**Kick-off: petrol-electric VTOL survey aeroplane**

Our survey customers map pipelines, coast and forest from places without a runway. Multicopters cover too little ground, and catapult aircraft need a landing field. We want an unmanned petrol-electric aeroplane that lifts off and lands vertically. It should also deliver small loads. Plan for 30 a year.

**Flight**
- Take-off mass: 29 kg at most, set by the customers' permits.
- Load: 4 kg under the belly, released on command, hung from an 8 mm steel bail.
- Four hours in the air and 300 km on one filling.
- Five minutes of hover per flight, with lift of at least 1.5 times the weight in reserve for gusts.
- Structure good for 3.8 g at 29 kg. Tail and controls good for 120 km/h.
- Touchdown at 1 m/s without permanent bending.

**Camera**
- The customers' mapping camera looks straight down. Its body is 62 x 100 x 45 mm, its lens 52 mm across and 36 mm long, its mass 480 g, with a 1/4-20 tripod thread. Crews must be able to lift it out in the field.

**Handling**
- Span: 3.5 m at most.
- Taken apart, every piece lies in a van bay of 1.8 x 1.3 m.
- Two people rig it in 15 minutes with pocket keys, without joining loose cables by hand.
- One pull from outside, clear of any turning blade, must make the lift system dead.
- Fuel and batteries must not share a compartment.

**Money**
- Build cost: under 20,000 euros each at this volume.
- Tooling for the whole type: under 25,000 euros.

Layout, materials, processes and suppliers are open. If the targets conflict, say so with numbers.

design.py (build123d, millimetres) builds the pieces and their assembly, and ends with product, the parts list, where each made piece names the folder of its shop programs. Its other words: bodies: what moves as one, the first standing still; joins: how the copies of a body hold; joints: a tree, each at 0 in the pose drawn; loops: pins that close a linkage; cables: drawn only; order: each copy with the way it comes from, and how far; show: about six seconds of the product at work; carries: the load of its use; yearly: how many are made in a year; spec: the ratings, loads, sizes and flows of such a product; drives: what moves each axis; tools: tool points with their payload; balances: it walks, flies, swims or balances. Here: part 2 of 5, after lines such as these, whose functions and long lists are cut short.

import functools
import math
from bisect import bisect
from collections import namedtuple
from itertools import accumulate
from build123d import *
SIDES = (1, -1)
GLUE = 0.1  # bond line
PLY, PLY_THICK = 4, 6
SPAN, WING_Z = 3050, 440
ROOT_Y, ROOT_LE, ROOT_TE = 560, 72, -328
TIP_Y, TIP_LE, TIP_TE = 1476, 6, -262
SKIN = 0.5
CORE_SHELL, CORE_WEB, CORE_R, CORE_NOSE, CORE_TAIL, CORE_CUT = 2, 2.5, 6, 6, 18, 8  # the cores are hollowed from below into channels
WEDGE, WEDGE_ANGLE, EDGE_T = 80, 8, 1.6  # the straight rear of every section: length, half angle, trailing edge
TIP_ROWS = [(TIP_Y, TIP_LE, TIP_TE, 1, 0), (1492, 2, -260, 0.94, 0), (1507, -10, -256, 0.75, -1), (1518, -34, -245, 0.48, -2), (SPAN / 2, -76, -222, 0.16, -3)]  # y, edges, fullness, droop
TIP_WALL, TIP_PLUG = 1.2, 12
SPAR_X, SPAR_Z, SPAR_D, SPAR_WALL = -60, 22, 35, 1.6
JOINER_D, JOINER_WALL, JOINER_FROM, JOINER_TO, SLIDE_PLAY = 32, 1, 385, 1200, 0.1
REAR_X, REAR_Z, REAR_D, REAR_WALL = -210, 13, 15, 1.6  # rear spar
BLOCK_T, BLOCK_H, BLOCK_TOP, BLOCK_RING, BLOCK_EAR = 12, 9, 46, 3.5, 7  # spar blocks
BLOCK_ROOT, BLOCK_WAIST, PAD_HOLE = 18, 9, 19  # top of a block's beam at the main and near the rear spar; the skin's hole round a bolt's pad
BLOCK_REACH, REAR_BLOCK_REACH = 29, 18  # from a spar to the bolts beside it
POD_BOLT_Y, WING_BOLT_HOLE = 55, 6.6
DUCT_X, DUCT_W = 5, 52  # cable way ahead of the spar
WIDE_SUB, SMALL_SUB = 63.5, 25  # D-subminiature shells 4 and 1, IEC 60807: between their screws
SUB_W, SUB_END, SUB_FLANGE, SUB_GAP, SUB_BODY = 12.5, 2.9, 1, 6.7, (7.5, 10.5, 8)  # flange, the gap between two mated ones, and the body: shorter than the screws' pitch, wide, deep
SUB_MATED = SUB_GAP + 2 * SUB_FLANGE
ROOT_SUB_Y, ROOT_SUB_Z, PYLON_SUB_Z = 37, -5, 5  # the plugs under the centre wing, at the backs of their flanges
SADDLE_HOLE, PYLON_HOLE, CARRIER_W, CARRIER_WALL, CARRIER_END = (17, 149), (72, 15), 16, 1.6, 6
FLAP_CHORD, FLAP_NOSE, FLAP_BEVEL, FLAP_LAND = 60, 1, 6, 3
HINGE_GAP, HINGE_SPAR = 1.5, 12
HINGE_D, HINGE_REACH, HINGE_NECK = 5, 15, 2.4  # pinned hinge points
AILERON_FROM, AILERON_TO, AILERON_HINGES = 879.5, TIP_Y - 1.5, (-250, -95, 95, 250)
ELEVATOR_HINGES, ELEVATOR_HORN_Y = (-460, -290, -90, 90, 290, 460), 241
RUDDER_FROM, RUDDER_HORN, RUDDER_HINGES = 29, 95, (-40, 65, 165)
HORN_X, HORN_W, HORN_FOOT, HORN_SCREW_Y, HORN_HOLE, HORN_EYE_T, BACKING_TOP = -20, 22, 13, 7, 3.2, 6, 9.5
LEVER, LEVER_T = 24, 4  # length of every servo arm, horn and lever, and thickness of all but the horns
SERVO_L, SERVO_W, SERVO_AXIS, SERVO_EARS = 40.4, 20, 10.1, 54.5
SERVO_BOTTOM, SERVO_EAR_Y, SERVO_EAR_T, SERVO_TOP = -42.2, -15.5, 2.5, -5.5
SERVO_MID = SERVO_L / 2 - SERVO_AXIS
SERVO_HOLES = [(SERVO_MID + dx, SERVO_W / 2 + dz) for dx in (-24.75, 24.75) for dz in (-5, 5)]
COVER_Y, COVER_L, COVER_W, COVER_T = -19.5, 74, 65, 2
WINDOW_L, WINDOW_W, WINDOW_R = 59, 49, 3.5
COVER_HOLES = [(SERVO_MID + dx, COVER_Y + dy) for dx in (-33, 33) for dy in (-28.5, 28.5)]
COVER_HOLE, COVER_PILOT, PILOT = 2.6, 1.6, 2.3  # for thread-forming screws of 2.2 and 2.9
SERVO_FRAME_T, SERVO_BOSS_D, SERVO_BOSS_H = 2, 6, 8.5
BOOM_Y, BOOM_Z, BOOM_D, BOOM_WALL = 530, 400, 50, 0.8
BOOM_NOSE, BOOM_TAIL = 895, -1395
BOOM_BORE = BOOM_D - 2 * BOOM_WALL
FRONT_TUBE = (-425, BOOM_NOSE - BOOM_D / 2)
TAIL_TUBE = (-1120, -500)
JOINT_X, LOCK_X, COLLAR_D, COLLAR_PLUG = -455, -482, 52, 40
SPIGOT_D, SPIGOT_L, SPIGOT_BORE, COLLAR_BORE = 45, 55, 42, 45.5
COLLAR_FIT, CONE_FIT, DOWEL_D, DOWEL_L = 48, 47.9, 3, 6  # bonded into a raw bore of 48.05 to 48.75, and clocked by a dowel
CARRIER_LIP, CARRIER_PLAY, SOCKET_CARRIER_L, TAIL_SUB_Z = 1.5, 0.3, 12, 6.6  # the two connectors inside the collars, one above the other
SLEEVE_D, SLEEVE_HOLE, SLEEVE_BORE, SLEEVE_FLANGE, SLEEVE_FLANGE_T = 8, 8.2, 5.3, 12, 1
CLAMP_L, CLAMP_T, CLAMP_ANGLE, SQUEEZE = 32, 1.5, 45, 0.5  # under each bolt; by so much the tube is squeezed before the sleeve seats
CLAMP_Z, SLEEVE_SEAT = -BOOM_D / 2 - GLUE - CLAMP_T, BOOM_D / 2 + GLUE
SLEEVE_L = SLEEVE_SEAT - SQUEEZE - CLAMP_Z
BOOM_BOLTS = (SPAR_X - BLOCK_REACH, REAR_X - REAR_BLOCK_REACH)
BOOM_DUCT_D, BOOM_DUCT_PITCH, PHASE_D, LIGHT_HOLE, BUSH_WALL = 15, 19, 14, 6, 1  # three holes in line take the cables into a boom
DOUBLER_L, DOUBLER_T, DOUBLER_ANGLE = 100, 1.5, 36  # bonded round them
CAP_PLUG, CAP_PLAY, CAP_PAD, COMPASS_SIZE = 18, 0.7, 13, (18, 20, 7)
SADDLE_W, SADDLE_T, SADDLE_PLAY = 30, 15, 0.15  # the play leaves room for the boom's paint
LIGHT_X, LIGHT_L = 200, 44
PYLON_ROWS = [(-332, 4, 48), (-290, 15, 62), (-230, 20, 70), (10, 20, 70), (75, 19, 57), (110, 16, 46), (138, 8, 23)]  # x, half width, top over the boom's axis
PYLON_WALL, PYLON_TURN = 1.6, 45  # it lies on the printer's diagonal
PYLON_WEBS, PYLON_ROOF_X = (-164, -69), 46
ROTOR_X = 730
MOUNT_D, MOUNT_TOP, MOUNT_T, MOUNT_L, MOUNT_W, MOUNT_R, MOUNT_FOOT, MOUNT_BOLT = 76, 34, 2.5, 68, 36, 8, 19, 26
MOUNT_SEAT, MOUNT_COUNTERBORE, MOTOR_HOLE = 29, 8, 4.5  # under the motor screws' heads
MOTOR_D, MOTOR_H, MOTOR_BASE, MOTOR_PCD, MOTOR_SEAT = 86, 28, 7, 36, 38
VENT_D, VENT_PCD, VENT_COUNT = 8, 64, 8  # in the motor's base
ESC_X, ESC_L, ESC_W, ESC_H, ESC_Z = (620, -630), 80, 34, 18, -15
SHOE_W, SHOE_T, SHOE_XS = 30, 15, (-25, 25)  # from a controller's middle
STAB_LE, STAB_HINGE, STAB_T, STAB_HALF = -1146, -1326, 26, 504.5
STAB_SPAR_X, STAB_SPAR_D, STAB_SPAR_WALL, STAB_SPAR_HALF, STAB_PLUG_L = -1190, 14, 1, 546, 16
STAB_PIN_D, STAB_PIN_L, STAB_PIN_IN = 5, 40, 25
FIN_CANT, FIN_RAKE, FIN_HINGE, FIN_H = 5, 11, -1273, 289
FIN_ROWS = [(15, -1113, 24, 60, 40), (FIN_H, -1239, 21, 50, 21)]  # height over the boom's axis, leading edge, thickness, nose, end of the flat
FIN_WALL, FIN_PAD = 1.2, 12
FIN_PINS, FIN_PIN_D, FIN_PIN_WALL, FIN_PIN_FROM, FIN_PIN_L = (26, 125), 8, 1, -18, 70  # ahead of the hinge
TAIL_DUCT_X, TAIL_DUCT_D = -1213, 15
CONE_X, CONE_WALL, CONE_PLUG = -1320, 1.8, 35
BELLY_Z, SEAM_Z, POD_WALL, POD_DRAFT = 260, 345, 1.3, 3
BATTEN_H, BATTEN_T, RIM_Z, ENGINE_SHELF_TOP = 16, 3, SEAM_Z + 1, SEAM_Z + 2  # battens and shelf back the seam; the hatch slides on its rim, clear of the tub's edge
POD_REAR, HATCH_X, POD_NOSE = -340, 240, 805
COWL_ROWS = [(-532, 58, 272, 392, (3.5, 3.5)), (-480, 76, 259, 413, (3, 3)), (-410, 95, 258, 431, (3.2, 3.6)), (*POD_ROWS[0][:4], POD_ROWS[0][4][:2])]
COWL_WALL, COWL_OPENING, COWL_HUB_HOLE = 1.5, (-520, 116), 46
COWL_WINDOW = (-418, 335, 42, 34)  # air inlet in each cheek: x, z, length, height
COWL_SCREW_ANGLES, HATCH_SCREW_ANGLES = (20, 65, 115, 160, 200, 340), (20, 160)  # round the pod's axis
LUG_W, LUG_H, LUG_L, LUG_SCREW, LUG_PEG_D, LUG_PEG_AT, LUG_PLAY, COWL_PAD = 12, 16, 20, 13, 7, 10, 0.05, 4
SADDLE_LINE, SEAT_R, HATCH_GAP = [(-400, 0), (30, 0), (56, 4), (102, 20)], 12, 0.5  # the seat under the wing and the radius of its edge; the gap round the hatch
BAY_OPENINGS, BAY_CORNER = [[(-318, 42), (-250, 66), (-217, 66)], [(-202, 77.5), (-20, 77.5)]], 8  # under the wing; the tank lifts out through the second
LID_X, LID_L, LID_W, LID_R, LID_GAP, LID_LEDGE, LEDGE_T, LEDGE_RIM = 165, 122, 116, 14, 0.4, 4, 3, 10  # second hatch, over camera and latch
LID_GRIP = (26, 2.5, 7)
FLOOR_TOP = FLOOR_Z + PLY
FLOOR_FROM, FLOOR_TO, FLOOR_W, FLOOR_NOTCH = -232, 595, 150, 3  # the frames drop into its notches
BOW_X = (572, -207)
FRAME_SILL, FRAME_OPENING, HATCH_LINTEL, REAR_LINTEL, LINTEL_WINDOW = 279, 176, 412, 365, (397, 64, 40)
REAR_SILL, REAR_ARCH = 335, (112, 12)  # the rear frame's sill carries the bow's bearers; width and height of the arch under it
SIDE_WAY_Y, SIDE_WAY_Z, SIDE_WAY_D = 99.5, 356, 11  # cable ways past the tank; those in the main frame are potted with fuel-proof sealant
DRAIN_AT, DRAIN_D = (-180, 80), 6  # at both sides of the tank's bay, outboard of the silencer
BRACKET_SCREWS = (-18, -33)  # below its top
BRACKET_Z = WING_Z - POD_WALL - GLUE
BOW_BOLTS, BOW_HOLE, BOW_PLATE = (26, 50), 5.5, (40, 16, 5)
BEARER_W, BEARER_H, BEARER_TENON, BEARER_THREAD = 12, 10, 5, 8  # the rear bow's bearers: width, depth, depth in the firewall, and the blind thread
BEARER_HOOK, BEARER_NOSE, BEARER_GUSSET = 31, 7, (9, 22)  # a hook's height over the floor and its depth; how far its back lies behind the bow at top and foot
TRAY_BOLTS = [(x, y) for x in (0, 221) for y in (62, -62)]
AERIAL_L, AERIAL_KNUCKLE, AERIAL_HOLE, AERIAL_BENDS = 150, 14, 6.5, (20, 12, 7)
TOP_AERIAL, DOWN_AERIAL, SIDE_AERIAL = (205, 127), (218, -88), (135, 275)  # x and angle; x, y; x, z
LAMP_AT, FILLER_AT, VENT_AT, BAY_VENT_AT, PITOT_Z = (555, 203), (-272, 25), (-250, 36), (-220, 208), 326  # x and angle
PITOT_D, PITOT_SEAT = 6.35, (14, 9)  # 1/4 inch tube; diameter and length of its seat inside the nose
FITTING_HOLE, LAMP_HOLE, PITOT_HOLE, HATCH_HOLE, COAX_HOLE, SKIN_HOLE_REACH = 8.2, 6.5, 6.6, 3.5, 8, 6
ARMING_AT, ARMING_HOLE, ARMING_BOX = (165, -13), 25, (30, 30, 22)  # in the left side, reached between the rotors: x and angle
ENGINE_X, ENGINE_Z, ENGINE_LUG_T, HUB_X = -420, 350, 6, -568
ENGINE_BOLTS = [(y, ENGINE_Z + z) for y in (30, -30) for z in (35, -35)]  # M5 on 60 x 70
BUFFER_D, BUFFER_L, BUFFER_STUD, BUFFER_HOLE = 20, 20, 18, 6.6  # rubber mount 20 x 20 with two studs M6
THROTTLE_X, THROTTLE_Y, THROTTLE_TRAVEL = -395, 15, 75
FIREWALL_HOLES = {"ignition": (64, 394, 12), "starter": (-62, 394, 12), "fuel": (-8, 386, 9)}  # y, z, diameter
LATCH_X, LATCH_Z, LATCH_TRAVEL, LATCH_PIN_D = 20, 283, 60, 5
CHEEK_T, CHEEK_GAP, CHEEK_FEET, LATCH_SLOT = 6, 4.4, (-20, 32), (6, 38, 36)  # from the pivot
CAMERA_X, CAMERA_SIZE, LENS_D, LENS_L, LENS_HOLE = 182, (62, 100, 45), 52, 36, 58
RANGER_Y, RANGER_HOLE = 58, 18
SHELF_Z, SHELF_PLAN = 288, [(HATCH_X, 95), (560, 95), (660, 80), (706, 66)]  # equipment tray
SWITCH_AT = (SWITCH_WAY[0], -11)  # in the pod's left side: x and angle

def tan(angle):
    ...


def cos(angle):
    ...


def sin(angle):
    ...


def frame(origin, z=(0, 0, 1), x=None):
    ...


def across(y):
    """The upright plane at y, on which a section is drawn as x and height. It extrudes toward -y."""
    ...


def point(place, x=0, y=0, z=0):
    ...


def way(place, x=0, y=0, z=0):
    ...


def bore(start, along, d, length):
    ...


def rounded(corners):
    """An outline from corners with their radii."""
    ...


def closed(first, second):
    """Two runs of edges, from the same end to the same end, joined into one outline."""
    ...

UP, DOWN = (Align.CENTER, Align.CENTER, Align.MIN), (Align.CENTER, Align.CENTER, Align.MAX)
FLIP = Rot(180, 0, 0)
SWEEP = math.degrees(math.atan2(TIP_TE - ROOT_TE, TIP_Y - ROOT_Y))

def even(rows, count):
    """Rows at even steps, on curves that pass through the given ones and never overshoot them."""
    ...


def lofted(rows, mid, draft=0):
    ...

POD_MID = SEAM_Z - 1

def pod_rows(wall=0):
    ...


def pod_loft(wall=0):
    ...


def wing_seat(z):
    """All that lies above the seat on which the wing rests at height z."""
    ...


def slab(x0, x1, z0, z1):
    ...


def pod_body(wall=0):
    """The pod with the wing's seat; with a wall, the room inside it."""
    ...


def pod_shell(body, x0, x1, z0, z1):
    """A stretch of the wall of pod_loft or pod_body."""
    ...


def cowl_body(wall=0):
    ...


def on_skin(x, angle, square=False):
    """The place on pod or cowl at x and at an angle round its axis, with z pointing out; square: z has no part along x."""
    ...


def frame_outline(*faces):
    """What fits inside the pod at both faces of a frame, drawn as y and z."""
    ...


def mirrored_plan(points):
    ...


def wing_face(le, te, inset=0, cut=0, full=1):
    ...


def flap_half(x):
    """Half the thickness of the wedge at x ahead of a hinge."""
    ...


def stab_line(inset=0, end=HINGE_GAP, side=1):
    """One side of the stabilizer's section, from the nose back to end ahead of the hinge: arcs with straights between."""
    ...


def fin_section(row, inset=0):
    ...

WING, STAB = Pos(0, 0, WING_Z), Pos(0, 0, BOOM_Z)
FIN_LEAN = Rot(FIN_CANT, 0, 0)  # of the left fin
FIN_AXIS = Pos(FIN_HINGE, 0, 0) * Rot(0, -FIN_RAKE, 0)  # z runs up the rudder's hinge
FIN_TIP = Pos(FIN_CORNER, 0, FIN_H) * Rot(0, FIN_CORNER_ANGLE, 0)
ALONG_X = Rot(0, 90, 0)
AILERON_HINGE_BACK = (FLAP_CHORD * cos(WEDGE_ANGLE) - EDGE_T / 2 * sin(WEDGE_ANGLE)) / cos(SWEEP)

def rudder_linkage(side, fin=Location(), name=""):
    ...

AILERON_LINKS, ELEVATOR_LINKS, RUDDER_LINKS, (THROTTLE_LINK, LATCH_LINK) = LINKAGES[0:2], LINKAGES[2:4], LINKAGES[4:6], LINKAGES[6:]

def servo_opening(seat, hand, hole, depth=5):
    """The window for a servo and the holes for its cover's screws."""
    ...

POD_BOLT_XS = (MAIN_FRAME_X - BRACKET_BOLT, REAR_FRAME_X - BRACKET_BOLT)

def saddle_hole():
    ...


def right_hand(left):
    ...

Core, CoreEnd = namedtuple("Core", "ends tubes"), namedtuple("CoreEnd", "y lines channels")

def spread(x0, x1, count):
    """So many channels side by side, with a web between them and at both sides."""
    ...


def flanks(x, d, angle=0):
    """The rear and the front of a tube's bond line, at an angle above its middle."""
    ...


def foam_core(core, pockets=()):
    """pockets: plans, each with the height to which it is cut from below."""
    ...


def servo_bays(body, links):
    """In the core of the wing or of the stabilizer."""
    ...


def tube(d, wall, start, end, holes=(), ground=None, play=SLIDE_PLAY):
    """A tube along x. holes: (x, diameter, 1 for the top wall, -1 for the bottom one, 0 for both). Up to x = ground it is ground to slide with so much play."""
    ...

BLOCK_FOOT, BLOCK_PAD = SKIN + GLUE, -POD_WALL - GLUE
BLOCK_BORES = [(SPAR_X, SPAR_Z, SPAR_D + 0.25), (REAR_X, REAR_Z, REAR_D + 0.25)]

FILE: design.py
def spar_block(bolts, hole, top):
    """Bonded round both spars. A pad under each bolt stands out through the skin, so that the bolt clamps metal on metal."""
    main, rear = SPAR_D / 2 + BLOCK_RING, REAR_D / 2 + BLOCK_RING
    crown, back = main - 1 - (top - SPAR_Z - main), min(bolts) - BLOCK_EAR
    with BuildPart() as block:
        with BuildSketch():
            add(rounded([(SPAR_X + main, BLOCK_FOOT, 0), (SPAR_X + main, top, crown), (SPAR_X - main, top, crown), (SPAR_X - main, BLOCK_ROOT, 3), (SPAR_X - BLOCK_REACH - BLOCK_EAR, BLOCK_ROOT, 0),
                         (REAR_X + rear, BLOCK_WAIST, 3), (REAR_X + rear, REAR_Z + rear, rear - 1), (REAR_X - rear, REAR_Z + rear, rear - 1), (REAR_X - rear, BLOCK_H, 1.5), (back, BLOCK_H, 0), (back, BLOCK_FOOT, 0)]))
            with Locations(*[(x, BLOCK_PAD) for x in bolts]):
                Rectangle(2 * BLOCK_EAR, BLOCK_H - BLOCK_PAD, align=(Align.CENTER, Align.MIN))
            with Locations((SPAR_X, BLOCK_FOOT)):
                Rectangle(max(bolts[0] - SPAR_X, main), BLOCK_H - BLOCK_FOOT, align=(Align.MIN, Align.MIN))
            for x, z, d in BLOCK_BORES:
                with Locations((x, z)):
                    Circle(d / 2, mode=Mode.SUBTRACT)
        extrude(amount=BLOCK_T)
        add([bore((x, BLOCK_PAD, BLOCK_T / 2), (0, 1, 0), hole, top) for x in bolts], mode=Mode.SUBTRACT)
    return block.part


def make_spar_block():
    return spar_block(POD_BOLT_XS, WING_BOLT_HOLE, SPAR_Z + SPAR_D / 2 + BLOCK_RING)


def make_boom_block():
    with BuildPart() as block:
        add(spar_block(BOOM_BOLTS, 5, BLOCK_TOP))  # M5
        add(bore((SPAR_X, SPAR_Z, BLOCK_T / 2), (0, 1, 0), 5, BLOCK_TOP), mode=Mode.SUBTRACT)  # M5 for the panel's lock screw
    return block.part


def sub_cutout(span, depth=SUB_BODY[2]):
    """Behind a D-sub's flange, which lies on z = 0: room for its body to float, and the holes for its two screws."""
    with BuildPart() as cutout:
        with BuildSketch():
            RectangleRounded(span - SUB_BODY[0] + 1, SUB_BODY[1] + 1, 2)
            with GridLocations(span, 0, 2, 1):
                Circle(PILOT / 2)
        extrude(amount=-depth)
    return cutout.part


ROOT_SUBS = [Pos(DUCT_X, side * ROOT_SUB_Y, ROOT_SUB_Z) * FLIP * Rot(0, 0, 90) for side in SIDES]  # in the wing; z points to the mate
MATE = Pos(0, 0, SUB_MATED) * Rot(0, 180, 0)


def make_wing_carrier():
    """Bonded between the webs of the duct; its plinth takes both plugs down through skin and deck."""
    floor, high, length = 2.5, 13, SADDLE_HOLE[1] + 3
    with BuildPart() as carrier:
        with Locations((DUCT_X, 0, floor)):
            Box(DUCT_W - 2 * GLUE, length, high, align=UP)
        with Locations((DUCT_X, 0, floor + CARRIER_WALL)), GridLocations(0, (length - CARRIER_WALL) / 2, 1, 2):
            Box(DUCT_W - 2 * CARRIER_WALL, (length - 3 * CARRIER_WALL) / 2, high, align=UP, mode=Mode.SUBTRACT)
        with BuildSketch(Plane.XY.offset(ROOT_SUB_Z)):
            add(saddle_hole())
            offset(amount=(CARRIER_W - SADDLE_HOLE[0]) / 2)
        extrude(amount=floor - ROOT_SUB_Z)
        add([place * sub_cutout(WIDE_SUB, high) for place in ROOT_SUBS], mode=Mode.SUBTRACT)
    return carrier.part


def make_pylon_carrier():
    """Bonded to the end rib, toward +y; it holds the plug over a pylon."""
    length, reach, high = WIDE_SUB + 2 * CARRIER_END, ROOT_Y - PLY - GLUE - BOOM_Y, 18
    with BuildPart() as carrier:
        Box(length, CARRIER_W, SUB_BODY[2], align=UP)
        Box(length, reach, CARRIER_WALL, align=(Align.CENTER, Align.MIN, Align.MIN))
        with Locations((0, reach, 0)):
            Box(length, CARRIER_WALL, high, align=(Align.CENTER, Align.MAX, Align.MIN))
        with BuildSketch(*[Plane.YZ.offset(side * (length - CARRIER_WALL) / 2) for side in SIDES]):
            Polygon((0, 0), (reach, 0), (reach, high), (0, SUB_BODY[2]), align=None)
        extrude(amount=CARRIER_WALL / 2, both=True)
        add(FLIP * sub_cutout(WIDE_SUB), mode=Mode.SUBTRACT)
    return carrier.part


@functools.cache
def make_left_wing_tip():
    clear = AILERON_HINGE_BACK + HINGE_GAP + HINGE_SPAR + 3
    with BuildPart() as tip:
        loft([across(y) * Pos(0, droop) * wing_face(le, te, full=full) for y, le, te, full, droop in TIP_ROWS])
        extrude(across(TIP_Y) * wing_face(TIP_LE, TIP_TE, SKIN + GLUE, clear), TIP_PLUG, dir=(0, -1, 0))
        extrude(across(TIP_Y + 3) * wing_face(TIP_LE, TIP_TE, SKIN + GLUE + TIP_WALL, clear + TIP_WALL), TIP_PLUG + 4, dir=(0, -1, 0), mode=Mode.SUBTRACT)
        rooms = [(TIP_Y + 2, *TIP_ROWS[0][1:]), *TIP_ROWS[1:4]]
        loft([across(y - 0.5) * Pos(0, droop) * wing_face(le - 1, te, TIP_WALL + 0.3, 30, full) for y, le, te, full, droop in rooms], ruled=True, mode=Mode.SUBTRACT)
    return tip.part


def make_right_wing_tip():
    return right_hand(make_left_wing_tip())


# ---------------------------------------------------------------- control surfaces

FLAP_SECTION = mirrored_plan([(-FLAP_CHORD, EDGE_T / 2), (-FLAP_BEVEL, flap_half(-FLAP_BEVEL)), (-FLAP_NOSE, FLAP_LAND / 2)])
HINGE_SPAR_SECTION = mirrored_plan([(x, flap_half(x) - (SKIN + GLUE) / cos(WEDGE_ANGLE)) for x in (HINGE_GAP, HINGE_GAP + HINGE_SPAR)])
HINGE_HOLE = HINGE_D + GLUE
Strip = namedtuple("Strip", "section start end mitre hinges horns")
AILERON_HALF = (AILERON_TO - AILERON_FROM) / 2 / cos(SWEEP)
AILERON_STRIP = Strip(FLAP_SECTION, -AILERON_HALF, AILERON_HALF, SWEEP, AILERON_HINGES, [0])
ELEVATOR_STRIP = Strip(FLAP_SECTION, 1.5 - STAB_HALF, STAB_HALF - 1.5, 0, ELEVATOR_HINGES, [-ELEVATOR_HORN_Y, ELEVATOR_HORN_Y])
RUDDER_STRIP = Strip(FLAP_SECTION, (RUDDER_FROM - RUDDER_HORN) / cos(FIN_RAKE), (FIN_H - RUDDER_HORN) / cos(FIN_RAKE), -FIN_RAKE, RUDDER_HINGES, [0])
AILERON_SPAR_STRIP = Strip(HINGE_SPAR_SECTION, -AILERON_HALF - 1, AILERON_HALF + 1, SWEEP, AILERON_HINGES, [])
ELEVATOR_SPAR_STRIP = Strip(HINGE_SPAR_SECTION, -STAB_HALF, STAB_HALF, 0, ELEVATOR_HINGES, [])
STAB_PIN_X = HINGE_GAP + HINGE_SPAR / 2


def strip(size):
    """A bevelled strip along y, which is the hinge's axis."""
    with BuildPart() as part:
        with BuildSketch(Plane.XZ):
            Polygon(*size.section, align=None)
        extrude(amount=max(-size.start, size.end) + 20, both=True)
        for y, keep in ((size.start, Keep.TOP), (size.end, Keep.BOTTOM)):
            split(bisect_by=Plane((0, y, 0), z_dir=(-sin(size.mitre), cos(size.mitre), 0)), keep=keep)
        with Locations(*[Pos(0, y, 0) * ALONG_X for y in size.hinges]):
            Cylinder(HINGE_HOLE / 2, 2 * HINGE_REACH + 2, mode=Mode.SUBTRACT)
        for y in size.horns:
            with Locations((HORN_X, y - HORN_SCREW_Y), (HORN_X, y + HORN_SCREW_Y)):
                Hole(HORN_HOLE / 2)
    return part.part


def make_aileron():
    return strip(AILERON_STRIP)


def make_elevator():
    return strip(ELEVATOR_STRIP)


def make_rudder():
    return strip(RUDDER_STRIP)


def make_aileron_spar():
    return strip(AILERON_SPAR_STRIP)


def make_elevator_spar():
    with BuildPart() as spar:
        add(strip(ELEVATOR_SPAR_STRIP))
        for side in SIDES:
            add(bore((STAB_PIN_X, side * STAB_HALF, 0), (0, -side, 0), STAB_PIN_D + GLUE, STAB_PIN_IN + 1), mode=Mode.SUBTRACT)
    return spar.part


def horn_wedge(side, level, hole):
    """A plate that lies on a control surface's slope and ends level."""
    x0, x1 = HORN_X - HORN_W / 2, HORN_X + HORN_W / 2
    with BuildPart() as wedge:
        with BuildSketch(Plane.XZ):
            Polygon(*[(x, side * z) for x, z in ((x0, flap_half(x0)), (x1, flap_half(x1)), (x1, level), (x0, level))][::side], align=None)
        extrude(amount=HORN_W / 2 + 2, both=True)
        with BuildSketch():
            with Locations((HORN_X, 0)):
                RectangleRounded(HORN_W, HORN_W + 2, 4)
                with Locations((0, HORN_SCREW_Y), (0, -HORN_SCREW_Y)):
                    Circle(hole / 2, mode=Mode.SUBTRACT)
        extrude(amount=20, both=True, mode=Mode.INTERSECT)
    return wedge.part


def make_horn():
    with BuildPart() as horn:
        add(horn_wedge(-1, HORN_FOOT, PILOT))
        with BuildSketch(Plane.XZ):
            Polygon((HORN_X - HORN_W / 2 + 1, -HORN_FOOT + 1), (-1.5, -LEVER - 4.2), (3.2, -LEVER + 3.1), (HORN_X + HORN_W / 2 - 1, -HORN_FOOT + 1), align=None)
            with Locations((0, -LEVER)):
                Circle(4.5)
        extrude(amount=HORN_EYE_T / 2, both=True)  # as thick as its eye, to hold a stalled servo
        with Locations(Pos(0, 0, -LEVER) * Rot(90, 0, 0)):
            Cylinder(4.8, HORN_EYE_T)
            Hole(2)  # for a heat-set insert M3
    return horn.part


def make_horn_plate():
    return horn_wedge(1, BACKING_TOP, 3.3)


@functools.cache
def make_left_servo_cover():
    with BuildPart() as cover:
        with BuildSketch():
            with Locations((SERVO_MID, COVER_Y)):
                RectangleRounded(COVER_L, COVER_W, 4)
            with Locations(*COVER_HOLES):
                Circle(COVER_HOLE / 2, mode=Mode.SUBTRACT)
            SlotOverall(40, LEVER_T + 1.4, mode=Mode.SUBTRACT)
        extrude(amount=-COVER_T)
        with Locations(*[(SERVO_MID + side * (SERVO_L / 2 + 4.4), SERVO_EAR_Y, 0) for side in SIDES]):  # posts for the servo's ears
            Box(8, 11, SERVO_W - 0.5, align=(Align.CENTER, Align.MAX, Align.MIN))
        for x, z in SERVO_HOLES:
            add(bore((x, SERVO_EAR_Y, z), (0, -1, 0), PILOT, 11), mode=Mode.SUBTRACT)
    return cover.part


def make_right_servo_cover():
    return right_hand(make_left_servo_cover())


def make_servo_frame():
    """Bonded behind a servo's window; its bosses take the cover's screws."""
    with BuildPart() as part:
        with BuildSketch():
            RectangleRounded(COVER_L + 4, COVER_W + 6, 4)
            RectangleRounded(WINDOW_L, WINDOW_W, WINDOW_R, mode=Mode.SUBTRACT)
        extrude(amount=SERVO_FRAME_T)
        with Locations(*[(x - SERVO_MID, y - COVER_Y) for x, y in COVER_HOLES]):
            Cylinder(SERVO_BOSS_D / 2, SERVO_BOSS_H, align=UP)
            Hole(COVER_PILOT / 2)
    return part.part


# ---------------------------------------------------------------- tail

def stab_skin(side):
    with BuildPart() as skin:
        extrude(across(STAB_HALF) * Face(closed(stab_line(side=side), stab_line(SKIN, side=side))), 2 * STAB_HALF, dir=(0, -1, 0))
        for link in ELEVATOR_LINKS * (side < 0):
            add(servo_opening(STAB.inverse() * link.seat, link.hand, COVER_HOLE), mode=Mode.SUBTRACT)
    return skin.part


def make_stabilizer_upper_skin():
    return stab_skin(1)


def make_stabilizer_lower_skin():
    return stab_skin(-1)


def make_stabilizer_rib():
    with BuildPart() as rib:
        with BuildSketch():
            add(Face(closed(*(stab_line(SKIN + GLUE, HINGE_GAP + HINGE_SPAR + GLUE, side) for side in SIDES))))
            with Locations((STAB_SPAR_X, 0)):
                Circle((STAB_SPAR_D + GLUE) / 2, mode=Mode.SUBTRACT)
            with Locations((STAB_SPAR_X - 60, 0)):
                SlotOverall(90, 13, mode=Mode.SUBTRACT)
        extrude(amount=PLY)
    return rib.part


def stabilizer_core():
    inset, end = SKIN + GLUE, HINGE_REACH + 1
    walls = [STAB_HINGE + end, *flanks(STAB_SPAR_X, STAB_SPAR_D), STAB_LE - CORE_NOSE]
    channels = [*spread(*walls[:2], 4), *spread(*walls[2:], 1)]
    return Core([CoreEnd(side * (STAB_HALF - PLY - GLUE), [stab_line(inset, end, up) for up in SIDES], channels) for side in (-1, 1)], [(STAB_SPAR_X, 0, STAB_SPAR_D, 90)])


def make_stabilizer_core():
    return foam_core(stabilizer_core(), servo_bays(STAB, ELEVATOR_LINKS))


def make_stabilizer_spar():
    return tube(STAB_SPAR_D, STAB_SPAR_WALL, -STAB_SPAR_HALF, STAB_SPAR_HALF)


def turned(profile, holes=()):
    """A piece turned about z from (radius, z) corners. holes: across it along x, as (z, diameter)."""
    with BuildPart() as part:
        with BuildSketch(Plane.XZ):
            Polygon(*profile, align=None)
        revolve(axis=Axis.Z)
        for z, d in holes:
            with Locations(Pos(0, 0, z) * ALONG_X):
                Cylinder(d / 2, 2 * BOOM_D, mode=Mode.SUBTRACT)
    return part.part


def stepped(steps, lead):
    """The outside of a turned piece, from (diameter, start, end) steps, with a lead-in at both ends."""
    corners = [(d / 2, z) for d, *ends in steps for z in ends]
    (r0, z0), (r1, z1) = corners[0], corners[-1]
    return [(r0 - lead, z0), (r0, z0 + lead), *corners[1:-1], (r1, z1 - lead), (r1 - lead, z1)]


SPAR_PLUG_OUTSIDE = stepped([(STAB_SPAR_D - 2 * STAB_SPAR_WALL - GLUE, 0, STAB_PLUG_L)], 0.5)


def make_spar_plug():
    return turned([(2, 0), *SPAR_PLUG_OUTSIDE, (2, STAB_PLUG_L)])


def make_fin_pin():
    return tube(FIN_PIN_D, FIN_PIN_WALL, 0, FIN_PIN_L)


def fin_pin_place(ahead):
    return FIN_AXIS * Pos(ahead, 0, FIN_PIN_FROM - ahead * tan(FIN_RAKE))


@functools.cache
def make_left_fin():
    link = rudder_linkage(1)
    with BuildPart() as room:
        loft([fin_section(row, FIN_WALL) for row in FIN_ROWS], ruled=True)
        split(bisect_by=Plane(FIN_TIP * Pos(0, 0, -2)), keep=Keep.BOTTOM)
        add(slab(-1400, -1100, FIN_H - 2, FIN_H + 1), mode=Mode.SUBTRACT)
        add(slab(-1400, -1100, 0, BOOM_D / 2 + 2.5), mode=Mode.SUBTRACT)
        with Locations(*[fin_pin_place(ahead) for ahead in FIN_PINS]):  # sleeves round the pins, webbed to both sides
            Cylinder(FIN_PIN_D / 2 + 2, FIN_PIN_L + 3, align=UP, mode=Mode.SUBTRACT)
            Box(2, 30, FIN_PIN_L + 3, align=UP, mode=Mode.SUBTRACT)
        with Locations(*[link.axis * Pos(0, -y, 0) * ALONG_X for y in RUDDER_HINGES]):
            Cylinder(HINGE_D / 2 + 2, HINGE_REACH, align=UP, mode=Mode.SUBTRACT)
    with BuildPart() as fin:
        loft([fin_section(row) for row in FIN_ROWS], ruled=True)
        split(bisect_by=Plane(FIN_TIP), keep=Keep.BOTTOM)
        add(bore((-1400, 0, 0), (1, 0, 0), BOOM_D + 2 * GLUE, 400), mode=Mode.SUBTRACT)
        add(room.part, mode=Mode.SUBTRACT)
        with BuildSketch(Plane(link.seat)):  # a flat seat for the servo's cover
            with Locations((SERVO_MID, link.hand * COVER_Y)):
                RectangleRounded(COVER_L + 1, COVER_W + 1, 4.5)
        extrude(amount=4.5)
        add(servo_opening(link.seat, link.hand, COVER_PILOT, 6), mode=Mode.SUBTRACT)
        with Locations(*[fin_pin_place(ahead) for ahead in FIN_PINS]):
            Cylinder(FIN_PIN_D / 2 + GLUE, FIN_PIN_L + 1, align=UP, mode=Mode.SUBTRACT)
        with Locations(*[link.axis * Pos(0, -y, 0) * ALONG_X for y in RUDDER_HINGES]):
            Cylinder(HINGE_D / 2 + GLUE, HINGE_REACH + 1, align=UP, mode=Mode.SUBTRACT)
        add(bore((TAIL_DUCT_X, 0, 0), (0, 0, 1), TAIL_DUCT_D, 30), mode=Mode.SUBTRACT)
        with Locations(FIN_TIP * Pos(18, 0, 0)):  # for the strobe's lead
            Cylinder(2.5, 8, mode=Mode.SUBTRACT)
    return fin.part


def make_right_fin():
    return right_hand(make_left_fin())


def cone_body(wall):
    r, plug = BOOM_D / 2 - wall, CONE_FIT / 2 - wall
    with BuildPart() as cone:
        with BuildSketch():
            with BuildLine():
                Spline((BOOM_TAIL + wall, 0), (BOOM_TAIL + 10 + wall / 2, 12 - wall), (BOOM_TAIL + 38, 21.5 - wall), (CONE_X, r), tangents=((0, 1), (1, 0)))
                Polyline((CONE_X, r), (TAIL_TUBE[0] - 2 * wall, r), (TAIL_TUBE[0] - wall, plug), (TAIL_TUBE[0] + CONE_PLUG - 1, plug),
                         (TAIL_TUBE[0] + CONE_PLUG + wall, plug - 0.6 * (not wall)), (TAIL_TUBE[0] + CONE_PLUG + wall, 0), (BOOM_TAIL + wall, 0))
            make_face()
        revolve(axis=Axis.X)
    return cone.part


CONE_SCREW_Y = STAB_SPAR_HALF - BOOM_Y + 4
DOWEL_XS = (FRONT_TUBE[0] + COLLAR_PLUG / 2, TAIL_TUBE[0] + CONE_PLUG / 2)


@functools.cache
def make_left_tail_cone():
    root, rear = STAB_HALF - BOOM_Y + 0.2, STAB_HINGE + STAB_PIN_X
    pins = [FIN_LEAN * fin_pin_place(ahead) for ahead in FIN_PINS]
    with BuildPart() as room:
        add(cone_body(CONE_WALL))
        add(bore((STAB_SPAR_X, -30, 0), (0, 1, 0), STAB_SPAR_D + 5, 60), mode=Mode.SUBTRACT)
        add(bore((rear, -30, 0), (0, 1, 0), STAB_PIN_D + 5, 24), mode=Mode.SUBTRACT)
        with Locations(*pins):
            Cylinder(FIN_PIN_D / 2 + 2, 2 * BOOM_D + 20, mode=Mode.SUBTRACT)
    with BuildPart() as cone:
        add(cone_body(0))
        extrude(across(root) * Face(closed(*(stab_line(side=side) for side in SIDES))), 10, dir=(0, 1, 0))  # the stabilizer's root
        add(room.part, mode=Mode.SUBTRACT)
        with Locations(*pins):
            Cylinder(FIN_PIN_D / 2 + GLUE, FIN_PIN_L, align=UP, mode=Mode.SUBTRACT)
        add(bore((STAB_SPAR_X, STAB_SPAR_HALF - BOOM_Y, 0), (0, -1, 0), STAB_SPAR_D + 0.3, 60), mode=Mode.SUBTRACT)
        add(bore((STAB_SPAR_X, 0, 0), (0, 1, 0), 4.5, 30), mode=Mode.SUBTRACT)
        add(bore((STAB_SPAR_X, CONE_SCREW_Y, 0), (0, 1, 0), 8.5, 10), mode=Mode.SUBTRACT)
        add(bore((rear, root, 0), (0, 1, 0), STAB_PIN_D + 0.3, STAB_PIN_L - STAB_PIN_IN + 1), mode=Mode.SUBTRACT)
        for along in (way(FIN_LEAN, z=1), (0, -1, 0)):
            add(bore((TAIL_DUCT_X, 0, 0), along, TAIL_DUCT_D, 30), mode=Mode.SUBTRACT)
        add(bore((DOWEL_XS[1], 0, 0), (0, 0, -1), DOWEL_D + GLUE, BOOM_D), mode=Mode.SUBTRACT)
    return cone.part


def make_right_tail_cone():
    return right_hand(make_left_tail_cone())


# ---------------------------------------------------------------- booms

def motor_holes(x, controller):
    return [(x - MOUNT_BOLT, SLEEVE_HOLE, 0), (x + MOUNT_BOLT, SLEEVE_HOLE, 0), (x, PHASE_D, 1), *((controller + dx, 4.5, -1) for dx in SHOE_XS)]


CAP_SCREW_X, SPIGOT_FACE = FRONT_TUBE[1] - CAP_PLUG / 2, -SPIGOT_L - CARRIER_LIP  # the latter from the joint
SOCKET_FACE = SPIGOT_FACE - SUB_MATED
PLUG_SCREW = (SOCKET_FACE - SOCKET_CARRIER_L / 2, 3.2)  # from the joint, and its hole
BOOM_DUCTS = [k * BOOM_DUCT_PITCH for k in (-1, 0, 1)]
FRONT_BOOM_HOLES = [*motor_holes(ROTOR_X, ESC_X[0]), *((x, SLEEVE_HOLE, 0) for x in BOOM_BOLTS), *((DUCT_X + x, BOOM_DUCT_D, 1) for x in BOOM_DUCTS), (LIGHT_X, LIGHT_HOLE, -1),
                    (CAP_SCREW_X, 3.2, -1), (DOWEL_XS[0], DOWEL_D + GLUE, -1)]
TAIL_BOOM_HOLES = [*motor_holes(-ROTOR_X, ESC_X[1]), (JOINT_X + PLUG_SCREW[0], PLUG_SCREW[1], 1), (DOWEL_XS[1], DOWEL_D + GLUE, -1)]


def make_front_boom():
    return tube(BOOM_D, BOOM_WALL, *FRONT_TUBE, FRONT_BOOM_HOLES)


def make_tail_boom():
    return tube(BOOM_D, BOOM_WALL, *TAIL_TUBE, TAIL_BOOM_HOLES)


def boom_shell(length, thick, angle, holes, hole_d):
    """Rolled to lie on a boom, so many degrees to each side of its top."""
    with BuildPart() as shell:
        with BuildSketch(Plane.YZ):
            with BuildLine():
                CenterArc((0, 0), BOOM_D / 2 + GLUE + thick / 2, 90 - angle, 2 * angle)
            trace(line_width=thick)
        extrude(amount=length / 2, both=True)
        with Locations(*[(x, 0) for x in holes]):
            Cylinder(hole_d / 2, BOOM_D, align=UP, mode=Mode.SUBTRACT)
    return shell.part


DOUBLER, CLAMP = (DOUBLER_L, DOUBLER_T, DOUBLER_ANGLE, BOOM_DUCTS, BOOM_DUCT_D), (CLAMP_L, CLAMP_T, CLAMP_ANGLE, [0], SLEEVE_HOLE)


def make_boom_doubler():
    return boom_shell(*DOUBLER)


def make_boom_clamp():
    return boom_shell(*CLAMP)


# Both collars have z = 0 at the joint, and z forward.
SPIGOT_BAND, SOCKET_BAND, LOCK_HOLE = FRONT_TUBE[0] - JOINT_X, TAIL_TUBE[1] - JOINT_X, (LOCK_X - JOINT_X, 5.2)
SPIGOT_OUTSIDE = stepped([(SPIGOT_D - SLIDE_PLAY, -SPIGOT_L, 0), (COLLAR_D, 0, SPIGOT_BAND), (COLLAR_FIT, SPIGOT_BAND, SPIGOT_BAND + COLLAR_PLUG)], 0.5)
SPIGOT_INSIDE = [(COLLAR_BORE / 2, SPIGOT_BAND + COLLAR_PLUG), (COLLAR_BORE / 2, 8), (SPIGOT_BORE / 2, 3), (SPIGOT_BORE / 2, -SPIGOT_L)]
SOCKET_OUTSIDE = stepped([(COLLAR_FIT, SOCKET_BAND - COLLAR_PLUG, SOCKET_BAND), (COLLAR_D, SOCKET_BAND, 0)], 0.5)
SOCKET_INSIDE = [(SPIGOT_D / 2 + 1, 0), (SPIGOT_D / 2, -1), (SPIGOT_D / 2, SOCKET_BAND - COLLAR_PLUG)]
SLEEVE_OUTSIDE = stepped([(SLEEVE_FLANGE, -SLEEVE_FLANGE_T, 0), (SLEEVE_D, 0, SLEEVE_L)], 0.3)


def make_spigot_collar():
    with BuildPart() as collar:
        add(turned([*SPIGOT_OUTSIDE, *SPIGOT_INSIDE], [LOCK_HOLE]))
        add(bore((0, 0, DOWEL_XS[0] - JOINT_X), (1, 0, 0), DOWEL_D + GLUE, BOOM_D), mode=Mode.SUBTRACT)
    return collar.part


def make_socket_collar():
    with BuildPart() as collar:
        add(turned([*SOCKET_OUTSIDE, *SOCKET_INSIDE], [LOCK_HOLE]))
        add(bore((0, 0, PLUG_SCREW[0]), (-1, 0, 0), PLUG_SCREW[1], BOOM_D), mode=Mode.SUBTRACT)
    return collar.part


TAIL_SUBS = [Pos(side * TAIL_SUB_Z, 0, SOCKET_FACE) * Rot(0, 0, 90) for side in SIDES]  # in a collar: the power plug, and the signal plug over it


def make_spigot_carrier():
    """Its lip stops on the spigot's end, and the lock bolt clocks it by its two tongues while it is bonded in."""
    r, end = (SPIGOT_BORE - CARRIER_PLAY) / 2, LOCK_HOLE[0] + 6
    with BuildPart() as carrier:
        add(turned([(0, SPIGOT_FACE), (SPIGOT_D / 2 - 1, SPIGOT_FACE), (SPIGOT_D / 2 - 0.5, -SPIGOT_L), (r, -SPIGOT_L), (r, end - 1), (r - 0.6, end), (r - CARRIER_WALL, end),
                    (r - CARRIER_WALL, SPIGOT_FACE + SUB_BODY[2] - 1), (0, SPIGOT_FACE + SUB_BODY[2] - 1)], [(LOCK_HOLE[0], LOCK_HOLE[1] + 0.2)]))
        with Locations((0, 0, SPIGOT_FACE + SUB_BODY[2] + 2)), GridLocations(0, r + 14, 1, 2):
            Box(SPIGOT_D, r, SPIGOT_L, align=UP, mode=Mode.SUBTRACT)
        add([place * MATE * sub_cutout(SMALL_SUB) for place in TAIL_SUBS], mode=Mode.SUBTRACT)
    return carrier.part


def make_socket_carrier():
    """One screw places and clocks it; it comes out for a change of the rear controller."""
    d, back = SPIGOT_D - CARRIER_PLAY, SOCKET_FACE - SOCKET_CARRIER_L
    with BuildPart() as carrier:
        add(turned([(0, back), *stepped([(d, back, SOCKET_FACE)], 0.5), (0, SOCKET_FACE)]))
        add([place * sub_cutout(SMALL_SUB, SOCKET_CARRIER_L) for place in TAIL_SUBS], mode=Mode.SUBTRACT)
        add(bore((-d / 2, 0, PLUG_SCREW[0]), (1, 0, 0), PILOT, 8), mode=Mode.SUBTRACT)
    return carrier.part


def make_boom_sleeve():
    return turned([(SLEEVE_BORE / 2, -SLEEVE_FLANGE_T), *SLEEVE_OUTSIDE, (SLEEVE_BORE / 2, SLEEVE_L)])


def make_lock_fairing():
    rows = even([(-548, 3, -27, -13, 2.5, 2.5), (-505, 10, -41, -5, 2.5, 2.5), (-480, 11, -40, -5, 3, 3), (-460, 7, -29, -12, 2.5, 2.5)], 10)
    with BuildPart() as fairing:
        add(lofted(rows, -20))
        add(bore((-560, 0, 0), (1, 0, 0), BOOM_D + 2 * GLUE, 110), mode=Mode.SUBTRACT)
        add(bore((TAIL_TUBE[1] - 0.3, 0, 0), (1, 0, 0), COLLAR_D + 2 * GLUE, 50), mode=Mode.SUBTRACT)
        with BuildSketch(Plane.XY.offset(-COLLAR_D / 2 - 6.4)):  # holds a nylon-insert nut M5
            with Locations((LOCK_X, 0)):
                RegularPolygon(4.15, 6, major_radius=False)
        extrude(amount=12, mode=Mode.SUBTRACT)
        with Locations((LOCK_X, 0, 0)):
            Hole(2.8)
    return fairing.part


def make_boom_cap():
    """One screw draws its pad, on which the compass lies, against the tube's raw bore; x points down."""
    r, plug = BOOM_D / 2, BOOM_BORE / 2 - CAP_PLAY
    with BuildPart() as cap:
        with BuildSketch(Plane.XZ):
            with BuildLine():
                CenterArc((0, 0), r, 0, 90)
                Polyline((r, 0), (plug, 0), (plug, 1 - CAP_PLUG), (plug - 0.6, -CAP_PLUG), (plug - CONE_WALL, -CAP_PLUG), (plug - CONE_WALL, 0))
                CenterArc((0, 0), plug - CONE_WALL, 0, 90)
                Line((0, plug - CONE_WALL), (0, r))
            make_face()
        revolve(axis=Axis.Z)
        with BuildSketch():
            Circle(BOOM_BORE / 2 - GLUE)
            with Locations((CAP_PAD, 0)):
                Rectangle(r, COMPASS_SIZE[1], align=(Align.MIN, Align.CENTER), mode=Mode.INTERSECT)
        extrude(amount=2 - CAP_PLUG)
        chamfer(cap.edges().filter_by_position(Axis.Z, 1.9 - CAP_PLUG, 2.1 - CAP_PLUG).filter_by(GeomType.CIRCLE).sort_by(SortBy.RADIUS)[-1], 0.5)
        add(bore((CAP_PAD + 1.5, 0, -CAP_PLUG / 2), (1, 0, 0), PILOT, r), mode=Mode.SUBTRACT)
    return cap.part


def bush(hole, z0, z1):
    """Keeps the cables off the edge of a hole in a boom."""
    r = hole / 2 - GLUE
    return turned([(r - BUSH_WALL, z0 + 0.4), (r - BUSH_WALL + 0.3, z0), (r, z0), (r, z1), (r - BUSH_WALL + 0.3, z1), (r - BUSH_WALL, z1 - 0.4)])

def make_duct_bush():
    """Bonded on the doubler, it lines the three holes and carries the boom's connector."""
    seat, top = BOOM_D / 2 + DOUBLER_T + 2 * GLUE, WING_Z - BOOM_Z + PYLON_SUB_Z - SUB_MATED
    with BuildPart() as part:
        with BuildSketch():
            RectangleRounded(WIDE_SUB + 2 * CARRIER_END, CARRIER_W + 2, 3)
        extrude(amount=top)
        with Locations(ALONG_X):
            Cylinder(seat, DOUBLER_L, mode=Mode.SUBTRACT)
        with Locations(*[(x, 0, BOOM_BORE / 2 - 2) for x in BOOM_DUCTS]):
            Cylinder(BOOM_DUCT_D / 2 - GLUE, seat - BOOM_BORE / 2 + 2.5, align=UP)
            Cylinder(BOOM_DUCT_D / 2 - GLUE - BUSH_WALL, seat - BOOM_BORE / 2 + 4, align=UP, mode=Mode.SUBTRACT)
        add(Pos(0, 0, top) * sub_cutout(WIDE_SUB, SUB_BODY[2] + 0.4), mode=Mode.SUBTRACT)
    return part.part


def make_light_bush():
    return bush(LIGHT_HOLE, -BOOM_D / 2 + 0.2, 2 - BOOM_BORE / 2)


def make_phase_bush():
    return bush(PHASE_D, BOOM_BORE / 2 - 2, MOUNT_TOP - 0.3)


def make_boom_saddle():
    with BuildPart() as saddle:
        with BuildSketch():
            Rectangle(SADDLE_W, WING_Z + BLOCK_PAD - BOOM_Z, align=(Align.CENTER, Align.MIN))
            Circle((BOOM_D + SADDLE_PLAY) / 2, mode=Mode.SUBTRACT)
            Rectangle(SLEEVE_D + 1, 2 * SLEEVE_SEAT, mode=Mode.SUBTRACT)
        extrude(amount=SADDLE_T)
        add(bore((0, 0, SADDLE_T / 2), (0, 1, 0), 5.5, BOOM_D), mode=Mode.SUBTRACT)
    return saddle.part


def make_pylon():
    rows, top = even([(x, half, 0, top, 4, 4) for x, half, top in PYLON_ROWS], 24), WING_Z - BOOM_Z - 0.2
    with BuildPart() as room:
        add(lofted([(x, half - PYLON_WALL, z0, z1 - PYLON_WALL, *full) for x, half, z0, z1, *full in rows[1:-1]], 10))
        add([wing_seat(top - PYLON_WALL) & slab(PYLON_ROOF_X, 200, 0, 200), *(slab(x - 1, x + 1, 0, 200) for x in PYLON_WEBS)], mode=Mode.SUBTRACT)
    with BuildPart() as upright:
        add(lofted(rows, 10))
        add(wing_seat(top), mode=Mode.SUBTRACT)
        add(bore((-400, 0, 0), (1, 0, 0), BOOM_D + 2 * GLUE, 600), mode=Mode.SUBTRACT)
        add(room.part, mode=Mode.SUBTRACT)
    with BuildPart() as pylon:
        add(upright.part, rotation=(0, PYLON_TURN, 0))
    return pylon.part


MOTOR_SCREWS = [(MOTOR_PCD / 2 * cos(a), MOTOR_PCD / 2 * sin(a)) for a in range(45, 360, 90)]
MOUNT_VENTS = [(VENT_PCD / 2 * cos(a), VENT_PCD / 2 * sin(a)) for a in range(0, 360, 360 // VENT_COUNT) if a % 180]  # all but the two over the boom's axis


def make_motor_mount():
    with BuildPart() as mount:
        with BuildSketch(Plane.XY.offset(MOUNT_FOOT)):
            RectangleRounded(MOUNT_L, MOUNT_W, MOUNT_R)
        extrude(amount=MOUNT_TOP - MOUNT_FOOT)
        with Locations((0, 0, MOUNT_TOP)):
            Cylinder(MOUNT_D / 2, MOUNT_T, align=DOWN)
        with Locations(ALONG_X):
            Cylinder(BOOM_D / 2, MOUNT_D, mode=Mode.SUBTRACT)
        Hole(PHASE_D / 2)
        with Locations((MOUNT_BOLT, 0), (-MOUNT_BOLT, 0)):
            Hole(2.5)  # M5
            Cylinder(SLEEVE_FLANGE / 2, SLEEVE_SEAT, align=UP, mode=Mode.SUBTRACT)
        with Locations(*MOUNT_VENTS):
            Hole(VENT_D / 2)
        with Locations(*MOTOR_SCREWS):  # four M4 on a circle of 36
            Hole(MOTOR_HOLE / 2)
            Cylinder(MOUNT_COUNTERBORE / 2, MOUNT_SEAT, align=UP, mode=Mode.SUBTRACT)
    return mount.part


def make_controller_shoe():
    """Two are bonded under a controller and screwed to the boom on thermal paste, so that the boom cools it."""
    with BuildPart() as shoe:
        with BuildSketch():
            Circle((BOOM_BORE - GLUE) / 2)
            with Locations((0, ESC_Z - GLUE)):
                Rectangle(SHOE_W, BOOM_D, align=(Align.CENTER, Align.MAX), mode=Mode.INTERSECT)
        extrude(amount=SHOE_T)
        add(bore((0, 0, SHOE_T / 2), (0, -1, 0), 4, BOOM_D), mode=Mode.SUBTRACT)  # M4
    return shoe.part


# ---------------------------------------------------------------- pod

def drilled_at(place, d):
    """A hole through the pod's skin, square to it."""
    return bore(point(place, z=SKIN_HOLE_REACH), way(place, z=-1), d, 2 * SKIN_HOLE_REACH)


BOW_HOLES = [(x + dx * BOW_BOLTS[0] / 2, dy * BOW_BOLTS[1] / 2) for x in BOW_X for dy in SIDES for dx in SIDES]
CHEEK_SCREWS = [(LATCH_X + x, side * (CHEEK_GAP + CHEEK_T) / 2) for side in SIDES for x in CHEEK_FEET]
BELLY_HOLES = [*((x, y, BOW_HOLE) for x, y in BOW_HOLES), *((x, y, 4.5) for x, y in TRAY_BOLTS), *((x, y, 3.4) for x, y in CHEEK_SCREWS), (CAMERA_X, 0, LENS_HOLE), (CAMERA_X, RANGER_Y, RANGER_HOLE)]
SLOT_X, SLOT_L = LATCH_X + LATCH_SLOT[0], LATCH_SLOT[1]


def belly_openings():
    with BuildSketch() as openings:
        for x, y, d in BELLY_HOLES:
            with Locations((x, y)):
                Circle(d / 2)
        with Locations((SLOT_X, 0)):
            RectangleRounded(SLOT_L, LATCH_SLOT[2], 4)
    return openings.sketch


def pitot_place():
    nose = max(spot.X for spot, _ in pod_loft(POD_WALL).find_intersection_points(Axis((POD_NOSE - 50, 0, PITOT_Z), (1, 0, 0))))
    return Pos(nose, 0, PITOT_Z) * ALONG_X


def tub_holes():
    """Drilled through the tub's sides, nose and belly: where, and how wide."""
    return [(on_skin(*LAMP_AT), LAMP_HOLE), (on_skin(*SWITCH_AT), LAMP_HOLE), (on_skin(*BAY_VENT_AT), FITTING_HOLE), (on_skin(*ARMING_AT), ARMING_HOLE), (pitot_place() * Pos(0, 0, 2), PITOT_HOLE),
            (Pos(*DOWN_AERIAL, BELLY_Z) * FLIP, COAX_HOLE), (frame((SIDE_AERIAL[0], 104, SIDE_AERIAL[1]), (0, 1, 0)), COAX_HOLE),
            *((Pos(DRAIN_AT[0], side * DRAIN_AT[1], BELLY_Z) * FLIP, DRAIN_D) for side in SIDES)]


def deck_holes():
    return [(on_skin(*TOP_AERIAL), AERIAL_HOLE), (on_skin(*FILLER_AT), FITTING_HOLE), (on_skin(*VENT_AT), FITTING_HOLE)]


def hatch_places():
    return [on_skin(HATCH_X + LUG_SCREW, angle, True) for angle in HATCH_SCREW_ANGLES]


def cowl_places():
    return [on_skin(POD_REAR - LUG_SCREW, angle, True) * Rot(0, 0, 180) for angle in COWL_SCREW_ANGLES]


def hatch_lugs():
    return [place * Pos(0, 0, -POD_WALL - LUG_PLAY) for place in hatch_places()]


def cowl_lugs():
    return [place * Pos(0, 0, -COWL_PAD - LUG_PLAY) for place in cowl_places()]


def peg_holes(lugs):
    return [(p.Y, p.Z) for lug in lugs for p in [point(lug, z=-LUG_PEG_AT)]]


def make_tub():
    with BuildPart() as tub:
        add(pod_shell(pod_loft, POD_REAR, POD_NOSE + 5, BELLY_Z - 5, SEAM_Z))
        with BuildSketch(Plane.XY.offset(BELLY_Z)):
            add(belly_openings())
        extrude(amount=3, both=True, mode=Mode.SUBTRACT)
        add([drilled_at(*hole) for hole in tub_holes()], mode=Mode.SUBTRACT)
    return tub.part


def make_pitot_seat():
    """Bonded into the nose, it keeps the probe in line."""
    start = point(pitot_place(), z=-PITOT_SEAT[1])
    with BuildPart() as seat:
        add(bore(start, (1, 0, 0), PITOT_SEAT[0], 2 * PITOT_SEAT[1]) & pod_loft(POD_WALL + GLUE))
        add(bore(start, (1, 0, 0), PITOT_D + 2 * GLUE, 2 * PITOT_SEAT[1]), mode=Mode.SUBTRACT)
    return seat.part


def saddle_openings():
    with BuildSketch() as openings:
        add(saddle_hole())
        for half in BAY_OPENINGS:
            add(rounded([(x, y, BAY_CORNER) for x, y in mirrored_plan(half)]))
    return openings.sketch


def lid_plan(grow=0):
    with BuildSketch() as plan:
        with Locations((LID_X, 0)):
            RectangleRounded(LID_L + 2 * grow, LID_W + 2 * grow, LID_R + grow)
    return plan.sketch


def lid_room(grow=0):
    return Solid.extrude(Pos(0, 0, WING_Z - 10) * lid_plan(grow).face(), (0, 0, 40))


@functools.cache
def under_lid(wall):
    return lofted([row for row in pod_rows(wall) if abs(row[0] - LID_X) < LID_L], POD_MID, POD_DRAFT)


def lid_places():
    return [on_skin(LID_X + side * (LID_L / 2 - 6), 90) for side in SIDES]


def make_deck():
    with BuildPart() as deck:
        add(pod_shell(pod_body, POD_REAR, HATCH_X, SEAM_Z + 1.5 * GLUE, 480))
        with BuildSketch(Plane.XY.offset(WING_Z)):
            add(saddle_openings())
        extrude(amount=3, both=True, mode=Mode.SUBTRACT)
        add([lid_room(), *(drilled_at(*hole) for hole in deck_holes())], mode=Mode.SUBTRACT)
    return deck.part


def make_camera_lid():
    with BuildPart() as lid:
        add(under_lid(0) & lid_room(-LID_GAP))
        with BuildSketch(Plane(on_skin(LID_X, 90) * Pos(0, 0, -1))):  # a fin to lift it by
            SlotOverall(*LID_GRIP[:2])
        extrude(amount=LID_GRIP[2] + 1)
        add(under_lid(POD_WALL + GLUE), mode=Mode.SUBTRACT)
        add([drilled_at(place, HATCH_HOLE) for place in lid_places()], mode=Mode.SUBTRACT)
    return lid.part


def make_lid_ledge():
    """Bonded under the deck's edge, which its rim stiffens; its two bosses hold heat-set inserts M3."""
    with BuildPart() as ledge:
        add(lid_room(LID_LEDGE + 1) - lid_room(-LID_LEDGE))
        add([under_lid(POD_WALL + GLUE + LEDGE_T) - lid_room(LEDGE_T - LID_LEDGE), under_lid(POD_WALL + GLUE + LEDGE_RIM)], mode=Mode.SUBTRACT)
        with Locations(*lid_places()):
            Cylinder(4.5, 8, align=DOWN)
            Cylinder(2, 7, align=DOWN, mode=Mode.SUBTRACT)
        add(under_lid(POD_WALL + GLUE), mode=Mode.INTERSECT)
    return ledge.part


def make_hatch():
    with BuildPart() as hatch:
        add(pod_shell(pod_loft, HATCH_X + HATCH_GAP, POD_NOSE + 5, SEAM_Z + HATCH_GAP, 480))
        add([drilled_at(place, HATCH_HOLE) for place in hatch_places()], mode=Mode.SUBTRACT)
    return hatch.part


def make_cowl():
    with BuildPart() as cowl:
        add(cowl_body())
        add(cowl_body(COWL_WALL), mode=Mode.SUBTRACT)
        with BuildPart(mode=Mode.PRIVATE) as pads:
            with Locations(*[place * Pos(0, 0, -COWL_PAD) for place in cowl_places()]):
                Box(2 * LUG_SCREW - 3, LUG_W, COWL_PAD + 3, align=UP)
            add(cowl_body(COWL_WALL / 2), mode=Mode.INTERSECT)
        add(pads.part)
        with Locations(*[place * Pos(0, 0, -1) for place in cowl_places()]):
            Cylinder(3.4, 5, align=UP, mode=Mode.SUBTRACT)
            Cylinder(1.7, 2 * COWL_PAD + 2, mode=Mode.SUBTRACT)
        add(bore((COWL_ROWS[0][0] - 1, 0, ENGINE_Z), (1, 0, 0), COWL_HUB_HOLE, 4), mode=Mode.SUBTRACT)
        with BuildSketch(Plane.XY.offset(300)):  # for the cylinder and the silencer
            with Locations((COWL_OPENING[0], 0)):
                RectangleRounded(220, COWL_OPENING[1], 30, align=(Align.MIN, Align.CENTER))
        extrude(amount=-60, mode=Mode.SUBTRACT)
        with BuildSketch(Plane.XZ):
            with Locations(COWL_WINDOW[:2]):
                RectangleRounded(*COWL_WINDOW[2:], 6)
        extrude(amount=120, both=True, mode=Mode.SUBTRACT)
    return cowl.part


def make_screw_lug():
    """Pegged and bonded to a frame; it holds a heat-set insert M3."""
    with BuildPart() as lug:
        with BuildSketch(Plane.YZ.offset(GLUE - LUG_SCREW)):  # crowned, so that a curved skin bears on the insert
            Polygon((-LUG_W / 2, -LUG_H), (LUG_W / 2, -LUG_H), (LUG_W / 2, -0.6), (2.6, 0), (-2.6, 0), (-LUG_W / 2, -0.6), align=None)
        extrude(amount=LUG_L)
        chamfer(lug.edges().group_by(Axis.X)[-1], 1)
        add(bore((0, 0, -LUG_PEG_AT), (-1, 0, 0), LUG_PEG_D - 0.3, LUG_SCREW + 5), mode=Mode.ADD)
        Cylinder(2, 10, align=DOWN, mode=Mode.SUBTRACT)
    return lug.part


THROTTLE_SLOT = (THROTTLE_Y + 5, 362, 16, 38)  # y, z, width, height


def make_firewall():
    with BuildPart() as wall:
        with BuildSketch():
            add(frame_outline(POD_REAR, POD_REAR + PLY_THICK))
            for y, z, d in [*FIREWALL_HOLES.values(), *((y, z, BUFFER_HOLE) for y, z in ENGINE_BOLTS), *((y, z, LUG_PEG_D) for y, z in peg_holes(cowl_lugs()))]:
                with Locations((y, z)):
                    Circle(d / 2, mode=Mode.SUBTRACT)
            with Locations(THROTTLE_SLOT[:2]):
                RectangleRounded(*THROTTLE_SLOT[2:], 5, mode=Mode.SUBTRACT)
            with Locations((0, FLOOR_TOP + BEARER_H - BEARER_TENON / 2)), GridLocations(BOW_BOLTS[1], 0, 2, 1):
                Rectangle(BEARER_W + 2 * GLUE, BEARER_TENON + 2 * GLUE, mode=Mode.SUBTRACT)
        extrude(amount=PLY_THICK)
    return wall.part


def pod_frame(x, thick, opening=None, holes=(), window=None):
    """A frame with its rear face at x: ahead of the hatch's edge a cradle under the equipment tray, else a wall. opening: its sill, its top, and the radius there."""
    with BuildPart() as part:
        with BuildSketch():
            add(frame_outline(x, x + thick))
            if x < FLOOR_TO:
                Rectangle(FLOOR_W - 2 * FLOOR_NOTCH + 0.4, 2 * (FLOOR_TOP + GLUE), mode=Mode.SUBTRACT)
            if x < BOW_X[0] < x + thick:
                with Locations((BOW_BOLTS[1] / 2, FLOOR_TOP), (-BOW_BOLTS[1] / 2, FLOOR_TOP)):
                    Rectangle(BOW_PLATE[1] + 1, 2 * BOW_PLATE[2] + 1, mode=Mode.SUBTRACT)
            if x < BOW_X[1] < x + thick:
                with Locations((0, FLOOR_TOP)):
                    RectangleRounded(REAR_ARCH[0], 2 * REAR_ARCH[1], 8, mode=Mode.SUBTRACT)
                with Locations((0, FLOOR_TOP + BEARER_HOOK + BEARER_NOSE / 2)), GridLocations(BOW_BOLTS[1], 0, 2, 1):
                    Rectangle(BEARER_W + 2 * GLUE, BEARER_NOSE + 2 * GLUE, mode=Mode.SUBTRACT)
            if opening:
                with BuildSketch(mode=Mode.SUBTRACT) as hole:
                    with Locations((0, opening[0])):
                        Rectangle(FRAME_OPENING, opening[1] - opening[0], align=(Align.CENTER, Align.MIN))
                    fillet(hole.vertices().group_by(Axis.Y)[-1], opening[2])
                    fillet(hole.vertices().group_by(Axis.Y)[0], 10)
            if window:
                with Locations((0, window[0])):
                    RectangleRounded(*window[1:], 12, mode=Mode.SUBTRACT)
            if x > HATCH_X:
                with Locations((0, SHELF_Z - GLUE)):
                    Rectangle(2 * shelf_half(x) + 1, 200, align=(Align.CENTER, Align.MIN), mode=Mode.SUBTRACT)
                with Locations((0, RIM_Z - PLY - GLUE)):
                    Rectangle(300, 200, align=(Align.CENTER, Align.MIN), mode=Mode.SUBTRACT)
            for y, z, d in holes:
                with Locations((y, z)):
                    Circle(d / 2, mode=Mode.SUBTRACT)
        extrude(amount=thick)
    return part.part


def shelf_half(x):
    k = bisect([row[0] for row in SHELF_PLAN], x)
    (x0, y0), (x1, y1) = SHELF_PLAN[k - 1:k + 1]
    return y0 + (y1 - y0) * (x - x0) / (x1 - x0)


WING_FRAME_HOLES = [*((side * POD_BOLT_Y, BRACKET_Z + z, 4.5) for side in SIDES for z in BRACKET_SCREWS), *((side * SIDE_WAY_Y, SIDE_WAY_Z, SIDE_WAY_D) for side in SIDES)]
